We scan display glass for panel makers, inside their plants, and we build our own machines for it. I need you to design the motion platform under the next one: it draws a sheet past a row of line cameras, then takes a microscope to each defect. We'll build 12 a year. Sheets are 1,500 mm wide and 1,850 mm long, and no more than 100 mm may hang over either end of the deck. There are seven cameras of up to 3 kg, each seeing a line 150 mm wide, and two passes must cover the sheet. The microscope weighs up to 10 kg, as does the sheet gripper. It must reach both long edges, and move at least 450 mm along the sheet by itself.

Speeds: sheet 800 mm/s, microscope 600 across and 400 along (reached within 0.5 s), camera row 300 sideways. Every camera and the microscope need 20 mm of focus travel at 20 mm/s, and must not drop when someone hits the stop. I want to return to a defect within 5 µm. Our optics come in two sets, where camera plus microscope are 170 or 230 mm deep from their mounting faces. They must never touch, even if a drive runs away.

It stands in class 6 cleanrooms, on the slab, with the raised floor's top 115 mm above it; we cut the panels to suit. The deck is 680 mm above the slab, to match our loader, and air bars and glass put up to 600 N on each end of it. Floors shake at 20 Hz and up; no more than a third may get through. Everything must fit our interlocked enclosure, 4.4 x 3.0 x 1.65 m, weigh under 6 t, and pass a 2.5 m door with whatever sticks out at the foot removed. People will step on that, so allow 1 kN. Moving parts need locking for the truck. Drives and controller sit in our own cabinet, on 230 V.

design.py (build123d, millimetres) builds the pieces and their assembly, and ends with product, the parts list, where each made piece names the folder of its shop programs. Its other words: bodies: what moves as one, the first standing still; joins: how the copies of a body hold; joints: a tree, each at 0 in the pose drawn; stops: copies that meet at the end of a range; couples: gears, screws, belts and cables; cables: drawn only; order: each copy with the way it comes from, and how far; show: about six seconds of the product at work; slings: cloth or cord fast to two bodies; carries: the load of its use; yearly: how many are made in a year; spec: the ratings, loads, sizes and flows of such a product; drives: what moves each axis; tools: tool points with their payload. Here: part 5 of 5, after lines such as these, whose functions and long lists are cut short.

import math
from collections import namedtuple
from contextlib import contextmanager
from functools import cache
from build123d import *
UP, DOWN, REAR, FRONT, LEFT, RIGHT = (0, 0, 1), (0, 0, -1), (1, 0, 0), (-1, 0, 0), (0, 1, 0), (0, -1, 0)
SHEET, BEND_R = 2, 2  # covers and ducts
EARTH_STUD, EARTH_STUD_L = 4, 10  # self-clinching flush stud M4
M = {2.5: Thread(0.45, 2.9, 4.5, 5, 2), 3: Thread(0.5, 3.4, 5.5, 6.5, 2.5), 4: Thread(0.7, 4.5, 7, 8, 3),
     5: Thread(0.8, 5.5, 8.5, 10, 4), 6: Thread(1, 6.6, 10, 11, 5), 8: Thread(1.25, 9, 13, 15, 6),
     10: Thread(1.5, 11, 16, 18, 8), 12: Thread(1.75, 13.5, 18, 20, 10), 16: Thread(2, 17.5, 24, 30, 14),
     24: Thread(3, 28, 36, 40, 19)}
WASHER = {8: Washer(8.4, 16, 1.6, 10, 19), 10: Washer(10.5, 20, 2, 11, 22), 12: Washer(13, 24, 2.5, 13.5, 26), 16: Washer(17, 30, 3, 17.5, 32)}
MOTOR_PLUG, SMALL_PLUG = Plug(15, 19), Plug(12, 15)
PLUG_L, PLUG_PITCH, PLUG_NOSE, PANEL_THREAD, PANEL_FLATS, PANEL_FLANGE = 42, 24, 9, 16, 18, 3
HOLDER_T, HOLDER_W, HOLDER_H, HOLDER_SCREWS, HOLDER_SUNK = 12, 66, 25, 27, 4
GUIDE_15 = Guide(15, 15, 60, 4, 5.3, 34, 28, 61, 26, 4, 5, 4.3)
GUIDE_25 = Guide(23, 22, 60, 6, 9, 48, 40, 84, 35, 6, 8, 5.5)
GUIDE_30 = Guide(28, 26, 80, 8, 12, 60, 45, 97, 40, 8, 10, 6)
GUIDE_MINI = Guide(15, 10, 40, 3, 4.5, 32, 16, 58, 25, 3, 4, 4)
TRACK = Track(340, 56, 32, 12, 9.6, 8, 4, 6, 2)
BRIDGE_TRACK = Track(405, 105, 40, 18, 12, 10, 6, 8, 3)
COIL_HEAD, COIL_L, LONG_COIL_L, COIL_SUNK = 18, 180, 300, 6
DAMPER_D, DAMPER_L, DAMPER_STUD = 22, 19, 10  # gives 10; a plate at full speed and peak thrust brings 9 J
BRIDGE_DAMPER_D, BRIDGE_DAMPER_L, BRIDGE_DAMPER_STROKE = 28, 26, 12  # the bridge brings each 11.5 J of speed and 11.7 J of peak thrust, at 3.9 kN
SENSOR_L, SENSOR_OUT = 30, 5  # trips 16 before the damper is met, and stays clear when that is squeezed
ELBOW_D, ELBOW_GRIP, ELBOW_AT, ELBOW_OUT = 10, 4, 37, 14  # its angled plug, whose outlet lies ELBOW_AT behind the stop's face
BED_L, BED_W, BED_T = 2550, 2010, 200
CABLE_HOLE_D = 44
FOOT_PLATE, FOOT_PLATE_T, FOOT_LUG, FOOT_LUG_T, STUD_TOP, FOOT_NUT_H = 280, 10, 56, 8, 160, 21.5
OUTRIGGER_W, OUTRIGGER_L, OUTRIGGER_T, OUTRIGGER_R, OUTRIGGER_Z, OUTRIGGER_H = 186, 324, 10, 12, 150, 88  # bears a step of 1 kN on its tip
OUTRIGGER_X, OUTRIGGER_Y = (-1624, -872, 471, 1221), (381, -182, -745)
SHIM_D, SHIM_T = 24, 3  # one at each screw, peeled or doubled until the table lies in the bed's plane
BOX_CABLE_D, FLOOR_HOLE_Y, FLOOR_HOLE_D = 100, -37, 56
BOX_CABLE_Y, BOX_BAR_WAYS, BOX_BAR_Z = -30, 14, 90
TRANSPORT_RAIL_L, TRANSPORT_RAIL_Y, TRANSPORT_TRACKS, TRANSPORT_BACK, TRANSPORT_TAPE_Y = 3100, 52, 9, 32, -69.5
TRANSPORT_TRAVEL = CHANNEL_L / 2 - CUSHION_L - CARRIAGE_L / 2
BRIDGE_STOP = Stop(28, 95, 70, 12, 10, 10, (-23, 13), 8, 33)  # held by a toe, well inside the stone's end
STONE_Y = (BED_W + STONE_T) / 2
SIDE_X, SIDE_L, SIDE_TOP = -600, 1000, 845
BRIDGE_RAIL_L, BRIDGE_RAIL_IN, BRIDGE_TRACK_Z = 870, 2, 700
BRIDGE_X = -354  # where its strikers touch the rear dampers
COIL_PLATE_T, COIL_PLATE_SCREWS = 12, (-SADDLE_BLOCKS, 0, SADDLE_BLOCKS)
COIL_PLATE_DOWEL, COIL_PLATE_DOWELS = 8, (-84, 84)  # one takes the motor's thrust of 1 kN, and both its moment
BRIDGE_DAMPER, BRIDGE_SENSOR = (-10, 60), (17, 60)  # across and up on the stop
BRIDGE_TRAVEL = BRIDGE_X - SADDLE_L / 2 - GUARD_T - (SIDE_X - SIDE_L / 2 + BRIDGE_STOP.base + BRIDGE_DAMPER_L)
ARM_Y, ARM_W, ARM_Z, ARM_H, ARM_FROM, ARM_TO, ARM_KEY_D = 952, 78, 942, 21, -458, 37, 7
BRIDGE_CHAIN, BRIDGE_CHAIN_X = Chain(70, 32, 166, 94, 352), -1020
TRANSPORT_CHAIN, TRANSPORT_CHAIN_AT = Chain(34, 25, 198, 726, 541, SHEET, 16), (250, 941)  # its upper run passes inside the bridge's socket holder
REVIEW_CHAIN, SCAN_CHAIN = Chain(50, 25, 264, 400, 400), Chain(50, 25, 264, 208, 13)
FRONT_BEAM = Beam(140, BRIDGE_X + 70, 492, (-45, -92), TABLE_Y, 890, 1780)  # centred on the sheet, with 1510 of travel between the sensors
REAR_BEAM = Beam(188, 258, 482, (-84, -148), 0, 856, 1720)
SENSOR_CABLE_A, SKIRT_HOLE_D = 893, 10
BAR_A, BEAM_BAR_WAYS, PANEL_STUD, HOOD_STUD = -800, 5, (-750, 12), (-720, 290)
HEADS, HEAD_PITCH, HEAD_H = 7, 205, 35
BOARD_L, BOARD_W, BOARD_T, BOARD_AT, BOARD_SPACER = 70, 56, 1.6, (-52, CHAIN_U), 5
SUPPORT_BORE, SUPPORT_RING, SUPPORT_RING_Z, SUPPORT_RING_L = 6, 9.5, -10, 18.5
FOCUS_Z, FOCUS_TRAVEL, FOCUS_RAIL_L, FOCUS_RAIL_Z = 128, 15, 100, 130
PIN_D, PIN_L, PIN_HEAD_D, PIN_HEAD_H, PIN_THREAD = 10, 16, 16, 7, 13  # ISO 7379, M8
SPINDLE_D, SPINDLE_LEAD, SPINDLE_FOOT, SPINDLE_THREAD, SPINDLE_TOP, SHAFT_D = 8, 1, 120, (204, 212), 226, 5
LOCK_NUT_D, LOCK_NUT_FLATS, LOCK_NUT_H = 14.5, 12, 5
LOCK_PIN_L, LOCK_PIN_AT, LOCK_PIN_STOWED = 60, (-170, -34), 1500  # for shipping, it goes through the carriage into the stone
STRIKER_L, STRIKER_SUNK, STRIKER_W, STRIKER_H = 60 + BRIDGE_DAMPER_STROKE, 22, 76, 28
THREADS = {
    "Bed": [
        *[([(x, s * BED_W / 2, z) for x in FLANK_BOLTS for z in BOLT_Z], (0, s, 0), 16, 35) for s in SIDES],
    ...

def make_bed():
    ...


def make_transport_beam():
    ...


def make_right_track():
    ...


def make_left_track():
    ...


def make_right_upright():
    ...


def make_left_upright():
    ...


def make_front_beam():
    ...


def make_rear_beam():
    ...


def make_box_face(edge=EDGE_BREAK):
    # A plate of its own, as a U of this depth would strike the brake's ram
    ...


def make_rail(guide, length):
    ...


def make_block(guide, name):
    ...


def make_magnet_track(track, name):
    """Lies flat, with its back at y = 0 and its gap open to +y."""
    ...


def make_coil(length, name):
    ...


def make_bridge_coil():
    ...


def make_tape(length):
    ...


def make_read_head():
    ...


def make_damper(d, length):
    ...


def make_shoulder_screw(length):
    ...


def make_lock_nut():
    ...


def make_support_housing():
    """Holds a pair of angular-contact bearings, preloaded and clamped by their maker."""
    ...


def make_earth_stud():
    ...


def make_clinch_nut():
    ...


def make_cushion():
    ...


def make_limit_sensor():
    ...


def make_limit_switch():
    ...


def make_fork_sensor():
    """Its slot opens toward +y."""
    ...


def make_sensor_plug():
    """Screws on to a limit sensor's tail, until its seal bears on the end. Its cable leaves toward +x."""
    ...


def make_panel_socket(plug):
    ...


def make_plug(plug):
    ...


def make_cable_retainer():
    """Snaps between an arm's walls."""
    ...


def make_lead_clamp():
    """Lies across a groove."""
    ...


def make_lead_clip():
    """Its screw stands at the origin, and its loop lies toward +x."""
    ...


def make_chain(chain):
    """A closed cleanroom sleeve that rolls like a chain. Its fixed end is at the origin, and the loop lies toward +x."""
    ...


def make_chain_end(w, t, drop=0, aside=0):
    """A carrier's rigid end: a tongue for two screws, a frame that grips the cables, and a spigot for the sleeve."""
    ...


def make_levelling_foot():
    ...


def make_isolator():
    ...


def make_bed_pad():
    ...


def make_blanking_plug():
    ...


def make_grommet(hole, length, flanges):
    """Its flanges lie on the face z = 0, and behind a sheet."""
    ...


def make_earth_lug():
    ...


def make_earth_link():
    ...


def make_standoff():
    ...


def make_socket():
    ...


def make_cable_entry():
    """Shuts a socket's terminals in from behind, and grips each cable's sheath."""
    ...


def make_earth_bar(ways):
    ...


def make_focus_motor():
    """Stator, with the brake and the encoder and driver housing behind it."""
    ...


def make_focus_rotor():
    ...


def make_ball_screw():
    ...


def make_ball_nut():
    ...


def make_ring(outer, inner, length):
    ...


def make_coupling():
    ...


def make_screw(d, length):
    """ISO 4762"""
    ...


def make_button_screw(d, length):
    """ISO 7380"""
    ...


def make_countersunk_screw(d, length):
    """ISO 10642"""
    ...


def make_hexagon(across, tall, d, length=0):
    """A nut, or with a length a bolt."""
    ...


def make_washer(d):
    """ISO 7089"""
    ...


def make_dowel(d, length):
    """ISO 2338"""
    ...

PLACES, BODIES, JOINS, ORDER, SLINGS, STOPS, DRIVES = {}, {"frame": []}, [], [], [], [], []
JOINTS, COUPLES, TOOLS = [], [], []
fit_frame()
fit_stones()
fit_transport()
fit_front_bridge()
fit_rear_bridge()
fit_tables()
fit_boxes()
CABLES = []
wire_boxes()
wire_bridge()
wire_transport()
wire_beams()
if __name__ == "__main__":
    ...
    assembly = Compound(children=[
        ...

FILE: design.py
        *[place * make_box_face() for place in PLACES["Rear box face"]],  # Rear box face
        *[place * make_levelling_foot() for place in PLACES["Levelling foot"]],  # Levelling foot
        *[place * make_hexagon(36, FOOT_NUT_H, 24) for place in PLACES["Foot nut"]],  # Foot nut
        *[place * make_earth_lug() for place in PLACES["Earth lug"]],  # Earth lug
        *[place * make_earth_link() for place in PLACES["Earth link"]],  # Earth link
        *[place * make_earth_stud() for place in PLACES["Earth stud"]],  # Earth stud
        *[place * make_hexagon(7, 3.2, EARTH_STUD) for place in PLACES["Earth nut"]],  # Earth nut
        *[place * make_isolator() for place in PLACES["Isolator"]],  # Isolator
        *[place * make_bed_pad() for place in PLACES["Bed pad"]],  # Bed pad
        *[place * make_bed() for place in PLACES["Bed"]],  # Bed
        *[place * make_grommet(CABLE_HOLE_D, 15, 1) for place in PLACES["Bed grommet"]],  # Bed grommet
        *[place * make_transport_beam() for place in PLACES["Transport beam"]],  # Transport beam
        *[place * make_right_track() for place in PLACES["Right track"]],  # Right track
        *[place * make_right_upright() for place in PLACES["Right upright"]],  # Right upright
        *[place * make_left_track() for place in PLACES["Left track"]],  # Left track
        *[place * make_left_upright() for place in PLACES["Left upright"]],  # Left upright
        *[place * make_rail(GUIDE_15, TRANSPORT_RAIL_L) for place in PLACES["Transport rail"]],  # Transport rail
        *[place * make_tape(2 * TRANSPORT_TRAVEL + 100) for place in PLACES["Transport scale"]],  # Transport scale
        *[place * make_magnet_track(TRACK, "Magnets") for place in PLACES["Magnets"]],  # Magnets
        *[place * make_block(GUIDE_15, "Transport block") for place in PLACES["Transport block"]],  # Transport block
        *[place * make_coil(LONG_COIL_L, "Transport coil") for place in PLACES["Transport coil"]],  # Transport coil
        *[place * make_read_head() for place in PLACES["Read head"]],  # Read head
        *[place * make_cushion() for place in PLACES["Front cushion"]],  # Front cushion
        *[place * make_cushion() for place in PLACES["Rear cushion"]],  # Rear cushion
        *[place * make_limit_switch() for place in PLACES["Limit switch"]],  # Limit switch
        *[place * make_hexagon(7, 3.2, 4) for place in PLACES["Wall nut"]],  # Wall nut
        *[place * make_clinch_nut() for place in PLACES["Clinch nut"]],  # Clinch nut
        *[place * make_chain(TRANSPORT_CHAIN) for place in PLACES["Transport chain"]],  # Transport chain
        *[place * make_chain_end(TRANSPORT_CHAIN.w, TRANSPORT_CHAIN.t, TRANSPORT_CHAIN.drop, TRANSPORT_CHAIN.aside) for place in PLACES["Transport chain foot"]],  # Transport chain foot
        *[place * make_chain_end(TRANSPORT_CHAIN.w, TRANSPORT_CHAIN.t) for place in PLACES["Transport chain end"]],  # Transport chain end
        *[place * make_rail(GUIDE_30, BRIDGE_RAIL_L) for place in PLACES["Bridge rail"]],  # Bridge rail
        *[place * make_tape(BRIDGE_TRAVEL + STRIKER_L + 67) for place in PLACES["Bridge scale"]],  # Bridge scale
        *[place * make_magnet_track(BRIDGE_TRACK, "Bridge magnets") for place in PLACES["Bridge magnets"]],  # Bridge magnets
        *[place * make_block(GUIDE_30, "Bridge block") for place in PLACES["Bridge block"]],  # Bridge block
        *[place * make_limit_sensor() for place in PLACES["Limit sensor"]],  # Limit sensor
        *[place * make_sensor_plug() for place in PLACES["Sensor plug"]],  # Sensor plug
        *[place * make_damper(DAMPER_D, DAMPER_L) for place in PLACES["Damper"]],  # Damper
        *[place * make_damper(BRIDGE_DAMPER_D, BRIDGE_DAMPER_L) for place in PLACES["Bridge damper"]],  # Bridge damper
        *[place * make_dowel(10, 30) for place in PLACES["Dowel 10x30"]],  # Dowel 10x30
        *[place * make_dowel(COIL_PLATE_DOWEL, 2 * COIL_PLATE_T) for place in PLACES["Dowel 8x24"]],  # Dowel 8x24
        *[place * make_bridge_coil() for place in PLACES["Bridge coil"]],  # Bridge coil
        *[place * make_cable_retainer() for place in PLACES["Cable retainer"]],  # Cable retainer
        *[place * make_lead_clamp() for place in PLACES["Lead clamp"]],  # Lead clamp
        *[place * make_lead_clip() for place in PLACES["Lead clip"]],  # Lead clip
        *[place * make_standoff() for place in PLACES["Standoff"]],  # Standoff
        *[place * make_chain(BRIDGE_CHAIN) for place in PLACES["Bridge chain"]],  # Bridge chain
        *[place * make_chain_end(BRIDGE_CHAIN.w, BRIDGE_CHAIN.t) for place in PLACES["Bridge chain end"]],  # Bridge chain end
        *[place * make_front_beam() for place in PLACES["Front beam"]],  # Front beam
        *[place * make_rail(GUIDE_25, REAR_BEAM.rail_l) for place in PLACES["Beam rail"]],  # Beam rail
        *[place * make_rail(GUIDE_25, FRONT_BEAM.rail_l) for place in PLACES["Review rail"]],  # Review rail
        *[place * make_tape(1600) for place in PLACES["Beam scale"]],  # Beam scale
        *[place * make_block(GUIDE_25, "Beam block") for place in PLACES["Beam block"]],  # Beam block
        *[place * make_coil(COIL_L, "Beam coil") for place in PLACES["Beam coil"]],  # Beam coil
        *[place * make_dowel(4, 12) for place in PLACES["Dowel 4x12"]],  # Dowel 4x12
        *[place * make_grommet(SKIRT_HOLE_D, SHEET, 2) for place in PLACES["Skirt grommet"]],  # Skirt grommet
        *[place * make_earth_bar(BEAM_BAR_WAYS) for place in PLACES["Earth bar"]],  # Earth bar
        *[place * make_earth_bar(BOX_BAR_WAYS) for place in PLACES["Box earth bar"]],  # Box earth bar
        *[place * make_ring(6, 3.2, BOARD_SPACER) for place in PLACES["Board spacer"]],  # Board spacer
        *[place * make_chain(REVIEW_CHAIN) for place in PLACES["Review chain"]],  # Review chain
        *[place * make_chain_end(SCAN_CHAIN.w, SCAN_CHAIN.t) for place in PLACES["Beam chain end"]],  # Beam chain end
        *[place * make_rail(GUIDE_MINI, FOCUS_RAIL_L) for place in PLACES["Focus rail"]],  # Focus rail
        *[place * make_block(GUIDE_MINI, "Focus block") for place in PLACES["Focus block"]],  # Focus block
        *[place * make_ball_nut() for place in PLACES["Ball nut"]],  # Ball nut
        *[place * make_ball_screw() for place in PLACES["Ball screw"]],  # Ball screw
        *[place * make_support_housing() for place in PLACES["Support housing"]],  # Support housing
        *[place * make_ring(SUPPORT_RING, SUPPORT_BORE, SUPPORT_RING_L) for place in PLACES["Support rings"]],  # Support rings
        *[place * make_lock_nut() for place in PLACES["Lock nut"]],  # Lock nut
        *[place * make_coupling() for place in PLACES["Coupling"]],  # Coupling
        *[place * make_focus_motor() for place in PLACES["Focus motor"]],  # Focus motor
        *[place * make_focus_rotor() for place in PLACES["Focus rotor"]],  # Focus rotor
        *[place * make_fork_sensor() for place in PLACES["Fork sensor"]],  # Fork sensor
        *[place * make_shoulder_screw(PIN_L) for place in PLACES["Stop screw"]],  # Stop screw
        *[place * make_shoulder_screw(LOCK_PIN_L) for place in PLACES["Lock pin"]],  # Lock pin
        *[place * make_rear_beam() for place in PLACES["Rear beam"]],  # Rear beam
        *[place * make_chain(SCAN_CHAIN) for place in PLACES["Scan chain"]],  # Scan chain
        *[place * make_blanking_plug() for place in PLACES["Blanking plug"]],  # Blanking plug
        *[place * make_grommet(BOX_CABLE_D, SHEET, 2) for place in PLACES["Box grommet"]],  # Box grommet
        *[place * make_socket() for place in PLACES["Power socket"]],  # Power socket
        *[place * make_cable_entry() for place in PLACES["Cable entry"]],  # Cable entry
        *[place * make_socket() for place in PLACES["Signal socket"]],  # Signal socket
        *[place * make_panel_socket(MOTOR_PLUG) for place in PLACES["Motor socket"]],  # Motor socket
        *[place * make_plug(MOTOR_PLUG) for place in PLACES["Motor plug"]],  # Motor plug
        *[place * make_panel_socket(SMALL_PLUG) for place in PLACES["Encoder socket"]],  # Encoder socket
        *[place * make_plug(SMALL_PLUG) for place in PLACES["Encoder plug"]],  # Encoder plug
        *[place * make_panel_socket(SMALL_PLUG) for place in PLACES["Bus socket"]],  # Bus socket
        *[place * make_plug(SMALL_PLUG) for place in PLACES["Bus plug"]],  # Bus plug
        *[place * make_ring(SHIM_D, M[6].clear, SHIM_T) for place in PLACES["Table shim"]],  # Table shim
        *[place * make_washer(8) for place in PLACES["Washer M8"]],  # Washer M8
        *[place * make_washer(10) for place in PLACES["Washer M10"]],  # Washer M10
        *[place * make_washer(12) for place in PLACES["Washer M12"]],  # Washer M12
        *[place * make_washer(16) for place in PLACES["Washer M16"]],  # Washer M16
        *[place * make_hexagon(13, 5.3, 8, 16) for place in PLACES["Bolt M8x16"]],  # Bolt M8x16
        *[place * make_button_screw(4, 8) for place in PLACES["Button screw M4x8"]],  # Button screw M4x8
        *[place * make_button_screw(4, 10) for place in PLACES["Button screw M4x10"]],  # Button screw M4x10
        *[place * make_button_screw(8, 35) for place in PLACES["Button screw M8x35"]],  # Button screw M8x35
        *[place * make_countersunk_screw(5, 16) for place in PLACES["Countersunk screw M5x16"]],  # Countersunk screw M5x16
        *[place * make_screw(4, 6) for place in PLACES["Earth screw M4x6"]],  # Earth screw M4x6
        *[place * make_screw(4, 8) for place in PLACES["Earth screw M4x8"]],  # Earth screw M4x8
        *[place * make_screw(4, 12) for place in PLACES["Earth screw M4x12"]],  # Earth screw M4x12
        *[place * make_screw(2.5, 10) for place in PLACES["Screw M2.5x10"]],  # Screw M2.5x10

        *[place * make_screw(3, 8) for place in PLACES["Screw M3x8"]],  # Screw M3x8
        *[place * make_screw(3, 10) for place in PLACES["Screw M3x10"]],  # Screw M3x10
        *[place * make_screw(3, 12) for place in PLACES["Screw M3x12"]],  # Screw M3x12
        *[place * make_screw(3, 16) for place in PLACES["Screw M3x16"]],  # Screw M3x16
        *[place * make_screw(3, 30) for place in PLACES["Screw M3x30"]],  # Screw M3x30
        *[place * make_screw(3, 35) for place in PLACES["Screw M3x35"]],  # Screw M3x35
        *[place * make_screw(3, 40) for place in PLACES["Screw M3x40"]],  # Screw M3x40
        *[place * make_screw(4, 8) for place in PLACES["Screw M4x8"]],  # Screw M4x8
        *[place * make_screw(4, 12) for place in PLACES["Screw M4x12"]],  # Screw M4x12
        *[place * make_screw(4, 16) for place in PLACES["Screw M4x16"]],  # Screw M4x16
        *[place * make_screw(4, 20) for place in PLACES["Screw M4x20"]],  # Screw M4x20
        *[place * make_screw(4, 30) for place in PLACES["Screw M4x30"]],  # Screw M4x30
        *[place * make_screw(4, 35) for place in PLACES["Screw M4x35"]],  # Screw M4x35
        *[place * make_screw(4, 55) for place in PLACES["Screw M4x55"]],  # Screw M4x55
        *[place * make_screw(5, 12) for place in PLACES["Screw M5x12"]],  # Screw M5x12
        *[place * make_screw(5, 16) for place in PLACES["Screw M5x16"]],  # Screw M5x16
        *[place * make_screw(5, 20) for place in PLACES["Screw M5x20"]],  # Screw M5x20
        *[place * make_screw(5, 50) for place in PLACES["Screw M5x50"]],  # Screw M5x50
        *[place * make_screw(5, 60) for place in PLACES["Screw M5x60"]],  # Screw M5x60
        *[place * make_screw(6, 10) for place in PLACES["Screw M6x10"]],  # Screw M6x10
        *[place * make_screw(6, 16) for place in PLACES["Screw M6x16"]],  # Screw M6x16
        *[place * make_screw(6, 20) for place in PLACES["Screw M6x20"]],  # Screw M6x20
        *[place * make_screw(6, 25) for place in PLACES["Screw M6x25"]],  # Screw M6x25
        *[place * make_screw(6, 45) for place in PLACES["Screw M6x45"]],  # Screw M6x45
        *[place * make_screw(6, 55) for place in PLACES["Screw M6x55"]],  # Screw M6x55
        *[place * make_screw(8, 20) for place in PLACES["Screw M8x20"]],  # Screw M8x20
        *[place * make_screw(8, 25) for place in PLACES["Screw M8x25"]],  # Screw M8x25
        *[place * make_screw(8, 30) for place in PLACES["Screw M8x30"]],  # Screw M8x30
        *[place * make_screw(8, 40) for place in PLACES["Screw M8x40"]],  # Screw M8x40
        *[place * make_screw(10, 30) for place in PLACES["Screw M10x30"]],  # Screw M10x30
        *[place * make_screw(10, 35) for place in PLACES["Screw M10x35"]],  # Screw M10x35
        *[place * make_screw(10, 60) for place in PLACES["Screw M10x60"]],  # Screw M10x60
        *[place * make_screw(12, 100) for place in PLACES["Screw M12x100"]],  # Screw M12x100
        *[place * make_screw(16, 90) for place in PLACES["Screw M16x90"]],  # Screw M16x90
    ])

STEEL, SHEET_STEEL, STAINLESS = "mild steel S235", "steel DC01", "stainless steel 304"
ALUMINIUM, EXTRUDED = "aluminium 6061-T6", "aluminium 6063-T6"
FRAME_PAINT, COVER_PAINT, FOOT_PAINT, BLACK_PAINT, BOX_PAINT = "#3a3a3b paint", "#474748 paint", "#505051 paint", "#161617 paint", "#e6e6e6 paint"
GREY_ANODISED, BLACK_ANODISED = "#484849 anodised aluminium", "#262628 anodised aluminium"
CHANNEL_PAINT, CHAIN_GREY = "#262628 paint", "#444445 plastic"
BRIDGE_CARRIER, TRANSPORT_CARRIER, BEAM_CARRIER = (f"self-supporting cleanroom cable carrier with end brackets, closed sleeve {c.w} x {c.t}" for c in (BRIDGE_CHAIN, TRANSPORT_CHAIN, SCAN_CHAIN))
SMALL_MOTOR = "ironless linear motor, track 56 x 32, 230 V 2.3 A"
LARGE_MOTOR = "ironless linear motor, track 105 x 40, 230 V 2.5 A"
FOCUS_MOTOR = "closed-loop stepper motor NEMA 11 with CAN driver, two limit inputs, encoder and brake, 24 V 1 A, 0.1 N m"
SCREW_SUPPORT = "ball screw support unit FK6, preloaded pair of angular-contact bearings 706A, 730 N axial"
STANDARDS = {"Screw": "ISO4762", "Button screw": "ISO7380", "Countersunk screw": "ISO10642"}


def male(d, pitch, start, end):
    return [{"male": True, "d": d, "pitch": pitch, "from": [0, 0, start], "to": [0, 0, end]}]


def female(d, pitch, start, end):
    return [{**male(d, pitch, start, end)[0], "male": False}]


def unit(piece, what, material, finish, grams, threads=()):
    tapped = [{"male": False, "d": d, "pitch": M[d].pitch, "from": p, "to": [a - depth * b for a, b in zip(p, way)]}
              for points, way, d, depth in THREADS.get(piece, ()) for p in points]
    return {"bought": what, "material": material, "finish": finish, "grams": grams, "threads": [*threads, *tapped]}


def connector(kind, plug, rating):
    threads = male(PANEL_THREAD, 1.5, 0, -HOLDER_T) + male(plug.thread, 1, PANEL_FLANGE + PLUG_NOSE, PANEL_FLANGE)
    return {f"{kind} socket": unit(kind, f"keyed circular panel socket {rating}", "brass", "nickel", 2 * plug.thread, threads),
            f"{kind} plug": unit(kind, f"keyed circular cable plug {rating}", "zinc", "nickel", 2 * plug.d, female(plug.thread, 1, 0, PLUG_NOSE + 0.5))}


def stone(piece, kg):
    return unit(piece, f"grade 00 granite {piece.lower()}, lapped, with bonded steel inserts", "granite", "#82868d granite", 1000 * kg)


product = {
    "name": "Granite inspection platform with two bridges",
    "yearly": 12,
    "pieces": {
        "Post": {"folder": "post", "material": STEEL, "finish": FRAME_PAINT},
        "Cross rail": {"folder": "cross_rail", "material": STEEL, "finish": FRAME_PAINT},
        "Front side rail": {"folder": "front_side_rail", "material": STEEL, "finish": FRAME_PAINT},
        "Middle side rail": {"folder": "middle_side_rail", "material": STEEL, "finish": FRAME_PAINT},
        "Tail rail": {"folder": "tail_rail", "material": STEEL, "finish": FRAME_PAINT},
        "Nose rail": {"folder": "nose_rail", "material": STEEL, "finish": FRAME_PAINT},
        "Stub rail": {"folder": "stub_rail", "material": STEEL, "finish": FRAME_PAINT},
        "Front rail": {"folder": "front_rail", "material": STEEL, "finish": FRAME_PAINT},
        "Rear rail": {"folder": "rear_rail", "material": STEEL, "finish": FRAME_PAINT},
        "Post plate": {"folder": "post_plate", "material": STEEL, "finish": FRAME_PAINT},
        "End cap": {"folder": "end_cap", "material": STEEL, "finish": FRAME_PAINT},
        "Foot pad": {"folder": "foot_pad", "material": STEEL, "finish": FRAME_PAINT},
        "Outrigger mount": {"folder": "outrigger_mount", "material": STEEL, "finish": FRAME_PAINT},
        "Foot plate": {"folder": "foot_plate", "material": STEEL, "finish": FOOT_PAINT},
        "Outrigger": {"folder": "outrigger", "material": STEEL, "finish": BLACK_PAINT},
        "Cable trough": {"folder": "cable_trough", "material": SHEET_STEEL, "finish": COVER_PAINT},
        "Striker": {"folder": "striker", "material": ALUMINIUM, "finish": GREY_ANODISED},
        "Lock bar": {"folder": "lock_bar", "material": STAINLESS, "finish": STAINLESS},
        "Lock strap": {"folder": "lock_strap", "material": STAINLESS, "finish": STAINLESS},
        "Socket holder": {"folder": "socket_holder", "material": ALUMINIUM, "finish": BLACK_ANODISED},
        "Channel wall": {"folder": "channel_wall", "material": EXTRUDED, "finish": CHANNEL_PAINT},
        "Carriage": {"folder": "carriage", "material": ALUMINIUM, "finish": BLACK_ANODISED},
        "Reader spacer": {"folder": "reader_spacer", "material": ALUMINIUM, "finish": BLACK_ANODISED},
        "Chain driver": {"folder": "chain_driver", "material": STEEL, "finish": COVER_PAINT},
        "Transport stop": {"folder": "transport_stop", "material": ALUMINIUM, "finish": GREY_ANODISED},
        "Duct base": {"folder": "duct_base", "material": SHEET_STEEL, "finish": COVER_PAINT},
        "Duct hood": {"folder": "duct_hood", "material": SHEET_STEEL, "finish": COVER_PAINT},
        "Duct end": {"folder": "duct_end", "material": SHEET_STEEL, "finish": COVER_PAINT},
        "Bridge stop": {"folder": "bridge_stop", "material": ALUMINIUM, "finish": BLACK_ANODISED},
        "Saddle": {"folder": "saddle", "material": ALUMINIUM, "finish": GREY_ANODISED},
        "Coil plate": {"folder": "coil_plate", "material": ALUMINIUM, "finish": GREY_ANODISED},
        "Side plate": {"folder": "side_plate", "material": ALUMINIUM, "finish": GREY_ANODISED},
        "Saddle guard": {"folder": "saddle_guard", "material": SHEET_STEEL, "finish": COVER_PAINT},
        "Right arm": {"folder": "right_arm", "material": SHEET_STEEL, "finish": COVER_PAINT},
        "Right tray": {"folder": "right_tray", "material": ALUMINIUM, "finish": GREY_ANODISED},
        "Left arm": {"folder": "left_arm", "material": SHEET_STEEL, "finish": COVER_PAINT},
        "Left tray": {"folder": "left_tray", "material": ALUMINIUM, "finish": GREY_ANODISED},
        "Beam seat": {"folder": "beam_seat", "material": ALUMINIUM, "finish": GREY_ANODISED},
        "Review plate": {"folder": "review_plate", "material": ALUMINIUM, "finish": BLACK_ANODISED},
        "Beam stop": {"folder": "beam_stop", "material": ALUMINIUM, "finish": BLACK_ANODISED},
        "Front cover end": {"folder": "front_cover_end", "material": ALUMINIUM, "finish": GREY_ANODISED},
        "Cover bracket": {"folder": "cover_bracket", "material": STEEL, "finish": COVER_PAINT},
        "Wide skirt": {"folder": "wide_skirt", "material": SHEET_STEEL, "finish": COVER_PAINT},
        "Short skirt": {"folder": "short_skirt", "material": SHEET_STEEL, "finish": COVER_PAINT},
        "Narrow skirt": {"folder": "narrow_skirt", "material": SHEET_STEEL, "finish": COVER_PAINT},
        "Front slot panel": {"folder": "front_slot_panel", "material": SHEET_STEEL, "finish": COVER_PAINT},
        "Link plate": {"folder": "link_plate", "material": STEEL, "finish": COVER_PAINT},
        "Junction board": {"folder": "junction_board", "material": "FR4", "finish": "green"},
        "Focus body": {"folder": "focus_body", "material": ALUMINIUM, "finish": BLACK_ANODISED},
        "Review body": {"folder": "review_body", "material": ALUMINIUM, "finish": BLACK_ANODISED},
        "Nut carrier": {"folder": "nut_carrier", "material": ALUMINIUM, "finish": BLACK_ANODISED},
        "Sensor flag": {"folder": "sensor_flag", "material": STAINLESS, "finish": STAINLESS},
        "Motor plate": {"folder": "motor_plate", "material": ALUMINIUM, "finish": BLACK_ANODISED},
        "Focus slide": {"folder": "focus_slide", "material": ALUMINIUM, "finish": BLACK_ANODISED},
        "Front hood": {"folder": "front_hood", "material": SHEET_STEEL, "finish": COVER_PAINT},
        "Head plate": {"folder": "head_plate", "material": ALUMINIUM, "finish": BLACK_ANODISED},
        "Rear cover end": {"folder": "rear_cover_end", "material": ALUMINIUM, "finish": GREY_ANODISED},
        "Rear slot panel": {"folder": "rear_slot_panel", "material": SHEET_STEEL, "finish": COVER_PAINT},
        "Rear hood": {"folder": "rear_hood", "material": SHEET_STEEL, "finish": COVER_PAINT},
        "Wall plate": {"folder": "wall_plate", "material": STEEL, "finish": FRAME_PAINT},
        "Rib": {"folder": "rib", "material": STEEL, "finish": FRAME_PAINT},
        "Edge bar": {"folder": "edge_bar", "material": STEEL, "finish": FRAME_PAINT},
        "Front table": {"folder": "front_table", "material": ALUMINIUM, "finish": GREY_ANODISED},
        "Rear table": {"folder": "rear_table", "material": ALUMINIUM, "finish": GREY_ANODISED},
        "Box": {"folder": "box", "material": SHEET_STEEL, "finish": COVER_PAINT},
        "Box floor": {"folder": "box_floor", "material": SHEET_STEEL, "finish": COVER_PAINT},
        "Front box face": {"folder": "box_face", "material": SHEET_STEEL, "finish": BOX_PAINT},
        "Box lid": {"folder": "box_lid", "material": STEEL, "finish": COVER_PAINT},
        "Rear box face": {"folder": "box_face", "material": SHEET_STEEL, "finish": COVER_PAINT},
        "Levelling foot": unit("Levelling foot", "levelling foot M24 with two anchor lugs, 40 kN", "steel", "zinc steel", 3300, male(24, 3, 62, STUD_TOP)),
        "Foot nut": {"bought": "ISO4032 M24"},
        "Earth lug": unit("Earth lug", "earth lug, serrated ring terminal M4", "copper", "tin", 1),
        "Earth link": unit("Earth link", "earth link, tinned copper strap with two holes for M4", "copper", "tin", 1.3),
        "Earth stud": {"bought": "STUD M4x10", "finish": COVER_PAINT},
        "Earth nut": {"bought": "ISO4032 M4"},
        "Isolator": unit("Isolator", "passive vibration isolator with levelling nut, 15 mm of adjustment, 5 to 20 kN, 8 Hz", "steel", BLACK_PAINT, 5200),
        "Bed pad": unit("Bed pad", "stop pad 176 x 176 x 6", "rubber NBR", "black rubber", 230),
        "Bed": stone("Bed", 3020),
        "Bed grommet": unit("Bed grommet", "cable grommet for a hole of 44", "rubber EPDM", "black rubber", 5),
        "Transport beam": stone("Transport beam", 170),
        "Right track": stone("Right track", 82),
        "Right upright": stone("Right upright", 30),
        "Left track": stone("Left track", 82),
        "Left upright": stone("Left upright", 29),
        "Transport rail": unit("Transport rail", "profile rail guide size 15", "hardened steel", "steel", 4300),
        "Transport scale": unit("Transport scale", "absolute encoder scale, steel tape with adhesive back", "stainless steel", "stainless steel", 240),
        "Magnets": unit("Magnets", SMALL_MOTOR, "steel", "nickel", 3300),
        "Transport block": unit("Transport block", "profile rail guide size 15", "hardened steel", "steel", 180),
        "Transport coil": unit("Transport coil", SMALL_MOTOR, "copper", "black plastic", 1080),
        "Read head": unit("Read head", "absolute optical encoder read head, 1 nm, 5 V 1.3 W", "aluminium", "black plastic", 18),
        "Front cushion": unit("Front cushion", "polyurethane end cushion with M6 insert", "polyurethane", "#c8201e plastic", 65),
        "Rear cushion": unit("Rear cushion", "polyurethane end cushion with M6 insert", "polyurethane", "black plastic", 65),
        "Limit switch": unit("Limit switch", "flat optical limit sensor with keyed socket, trips within 5 mm, 24 V", "PBT", "light grey plastic", 4),
        "Wall nut": {"bought": "ISO4032 M4"},
        "Clinch nut": {"bought": "CLINCH M4"},
        "Transport chain": unit("Transport chain", TRANSPORT_CARRIER, "TPU", "black plastic", 820),
        "Transport chain foot": unit("Transport chain foot", TRANSPORT_CARRIER, "aluminium", GREY_ANODISED, 25),
        "Transport chain end": unit("Transport chain end", TRANSPORT_CARRIER, "aluminium", GREY_ANODISED, 20),
        "Bridge rail": unit("Bridge rail", "profile rail guide size 30", "hardened steel", "steel", 4100),
        "Bridge scale": unit("Bridge scale", "absolute encoder scale, steel tape with adhesive back", "stainless steel", "stainless steel", 65),
        "Bridge magnets": unit("Bridge magnets", LARGE_MOTOR, "steel", "blackened steel", 9800),
        "Bridge block": unit("Bridge block", "profile rail guide size 30", "hardened steel", "steel", 880),
        "Limit sensor": unit("Limit sensor", "optical limit sensor M8 with lock nut and keyed connector, trip distance settable from 30 to 45 mm, 24 V", "stainless steel", "stainless steel", 12, male(8, 1, 0, SENSOR_OUT - SENSOR_L)),
        "Sensor plug": unit("Sensor plug", "angled keyed sensor plug M8, 3 pins", "TPU", "black plastic", 5, female(8, 1, SENSOR_OUT - SENSOR_L + ELBOW_GRIP, SENSOR_OUT - SENSOR_L)),
        "Damper": unit("Damper", "profile damper 22 x 19 with M6 stud, 15 J over 10 mm", "TPE", "black rubber", 9, male(6, 1, 0, -DAMPER_STUD)),
        "Bridge damper": unit("Bridge damper", "profile damper 28 x 26 with M6 stud, 29 J over 12 mm", "TPE", "black rubber", 16, male(6, 1, 0, -DAMPER_STUD)),
        "Dowel 10x30": {"bought": "ISO2338 10x30"},
        "Dowel 8x24": {"bought": "ISO2338 8x24"},
        "Bridge coil": unit("Bridge coil", LARGE_MOTOR, "copper", "black plastic", 1250),
        "Cable retainer": unit("Cable retainer", "snap-in cable retaining bar for a duct of 74", "PA6", "grey plastic", 3),
        "Lead clamp": unit("Lead clamp", "flat cable clamp bar with foam pad, two holes for M3, 26 apart", "stainless steel", "stainless steel", 2),
        "Lead clip": unit("Lead clip", "P-clip for a cable of 5, hole for M3", "PA6", "black plastic", 0.4),
        "Standoff": unit("Standoff", "hexagon standoff 125, M6 male and M5 female", "stainless steel", "stainless steel", 85, male(6, 1, 0, -10)),
        "Bridge chain": unit("Bridge chain", BRIDGE_CARRIER, "TPU", CHAIN_GREY, 740),
        "Bridge chain end": unit("Bridge chain end", BRIDGE_CARRIER, "aluminium", GREY_ANODISED, 40),
        "Front beam": stone("Front beam", 185),
        "Beam rail": unit("Beam rail", "profile rail guide size 25", "hardened steel", "steel", 5500),
        "Review rail": unit("Review rail", "profile rail guide size 25", "hardened steel", "steel", 5700),
        "Beam scale": unit("Beam scale", "absolute encoder scale, steel tape with adhesive back", "stainless steel", "stainless steel", 150),
        "Beam block": unit("Beam block", "profile rail guide size 25", "hardened steel", "steel", 510),
        "Beam coil": unit("Beam coil", SMALL_MOTOR, "copper", "black plastic", 650),
        "Dowel 4x12": {"bought": "ISO2338 4x12"},
        "Skirt grommet": unit("Skirt grommet", "cable grommet for a hole of 10", "rubber EPDM", "black rubber", 0.5),
        "Earth bar": unit("Earth bar", "earth bar with 5 screw terminals", "brass", "brass", 48),
        "Box earth bar": unit("Box earth bar", "earth bar with 14 screw terminals", "brass", "brass", 105),
        "Board spacer": unit("Board spacer", "nylon spacer 6 x 3.2 x 5", "PA6", "white plastic", 0.1),
        "Review chain": unit("Review chain", BEAM_CARRIER, "TPU", "black plastic", 760),
        "Beam chain end": unit("Beam chain end", BEAM_CARRIER, "aluminium", GREY_ANODISED, 28),
        "Focus rail": unit("Focus rail", "miniature rail guide size 15", "hardened steel", "steel", 100),
        "Focus block": unit("Focus block", "miniature rail guide size 15", "hardened steel", "steel", 90),
        "Ball nut": unit("Ball nut", "ground ball screw 8 x 1", "hardened steel", "steel", 20),
        "Ball screw": unit("Ball screw", "ground ball screw 8 x 1", "hardened steel", "steel", 33, male(6, 0.75, *SPINDLE_THREAD[::-1])),
        "Support housing": unit("Support housing", SCREW_SUPPORT, "steel", "blackened steel", 65),
        "Support rings": unit("Support rings", SCREW_SUPPORT, "hardened steel", "steel", 6),
        "Lock nut": unit("Lock nut", "bearing lock nut M6 x 0.75 with set screw", "steel", "blackened steel", 4, female(6, 0.75, LOCK_NUT_H, 0)),
        "Coupling": unit("Coupling", "clamp coupling 16 x 22, bores 5", "aluminium", "aluminium", 9),
        "Focus motor": unit("Focus motor", FOCUS_MOTOR, "steel", "#55565a paint", 230),
        "Focus rotor": unit("Focus rotor", FOCUS_MOTOR, "steel", "steel", 55),
        "Fork sensor": unit("Fork sensor", "slotted optical limit sensor with lead and keyed plug, slot 6, 24 V", "PBT", "black plastic", 3),
        "Stop screw": unit("Stop screw", "shoulder screw ISO 7379 10 x 16, class 12.9", "hardened steel", "blackened steel", 24, male(8, 1.25, 0, -PIN_THREAD)),
        "Lock pin": unit("Lock pin", "shoulder screw ISO 7379 10 x 60, class 12.9", "hardened steel", "blackened steel", 51, male(8, 1.25, 0, -PIN_THREAD)),
        "Rear beam": stone("Rear beam", 251),
        "Scan chain": unit("Scan chain", BEAM_CARRIER, "TPU", "black plastic", 410),
        "Blanking plug": unit("Blanking plug", "blanking plug for a hole of 56", "rubber EPDM", "black rubber", 12),
        "Box grommet": unit("Box grommet", "cable grommet for a hole of 100", "rubber EPDM", "black rubber", 6),
        "Power socket": unit("Power socket", "heavy-duty connector socket 16 B, 32 pins and earth, 500 V 16 A", "aluminium", "grey paint", 190),
        "Cable entry": unit("Cable entry", "split cable entry housing 16 B, 80 deep, with sealing inserts and strain relief", "PA6-GF30", "black plastic", 240),
        "Signal socket": unit("Signal socket", "heavy-duty connector socket 16 B, 72 pins 250 V 10 A", "aluminium", "grey paint", 190),
        **connector("Motor", MOTOR_PLUG, "M15, 4 power and 5 signal contacts, 630 V 14 A"),
        **connector("Encoder", SMALL_PLUG, "M12, 8 contacts, 30 V 2 A"),
        **connector("Bus", SMALL_PLUG, "M12, 5 contacts, 60 V 5 A"),
        "Table shim": unit("Table shim", "laminated shim 24 x 6.6 x 3, peels in layers of 0.05", "stainless steel", "stainless steel", 10),
        **{f"Washer M{d}": {"bought": f"ISO7089 M{d}", "finish": "blackened steel"} for d in WASHER},
        "Bolt M8x16": {"bought": "ISO4017 M8x16"},
        "Earth screw M4x6": {"bought": "ISO4762 M4x6"},
        "Earth screw M4x8": {"bought": "ISO4762 M4x8"},
        "Earth screw M4x12": {"bought": "ISO4762 M4x12"},
        **{name: {"bought": f"{STANDARDS[kind]} {size}", "finish": "blackened steel"} for name in PLACES for kind, _, size in [name.rpartition(" ")] if kind in STANDARDS},
        **{f"Screw {size}": {"bought": f"ISO4762 {size}", "material": STAINLESS, "finish": STAINLESS} for size in ("M4x35", "M6x45")},  # non-magnetic, for the magnet tracks
    },
    "bodies": BODIES,
    "joins": JOINS,
    "joints": JOINTS,
    "stops": STOPS,
    "couples": COUPLES,
    "slings": SLINGS,
    "drives": DRIVES,
    "tools": TOOLS,
    "cables": CABLES,
    "order": ORDER,
    "show": [
        {"move": {"transport": -1200, "review": -300, **{f"head {k + 1}": -12 for k in range(HEADS)}}, "seconds": 1.7},
        {"move": {"transport": 200}, "seconds": 1.9},
        {"move": {"bridge": -380, "review": -750, "scan": -300}, "seconds": 1.2},
        {"move": {"review focus": -12}, "seconds": 0.7},
        {"move": {"transport": -550, "bridge": -100, "review": 50, "review focus": 5}, "seconds": 1.4},
    ],
    "carries": [{"on": [name], "newtons": 600} for name in ("Front table-1", "Rear table-1")],  # air bars and a sheet
    "spec": {"grams": 5200000, "volts": 230, "loads": [
        {"on": "Outrigger-1", "newtons": 1000, "way": DOWN, "at": (OUTRIGGER_X[0], -BED_W / 2 - OUTRIGGER_L, OUTRIGGER_Z)},  # a step
        {"on": "Right arm-1", "newtons": 150, "way": DOWN, "at": (BRIDGE_X + ARM_FROM, -ARM_Y, ARM_Z + SHEET)},  # a hand
        {"on": "Bridge stop-1", "newtons": 3900, "way": FRONT, "at": (SIDE_X - SIDE_L / 2 + BRIDGE_STOP.base, -STONE_Y, SIDE_TOP + BRIDGE_DAMPER[1])},  # the bridge runs into its dampers under thrust
    ]},
}
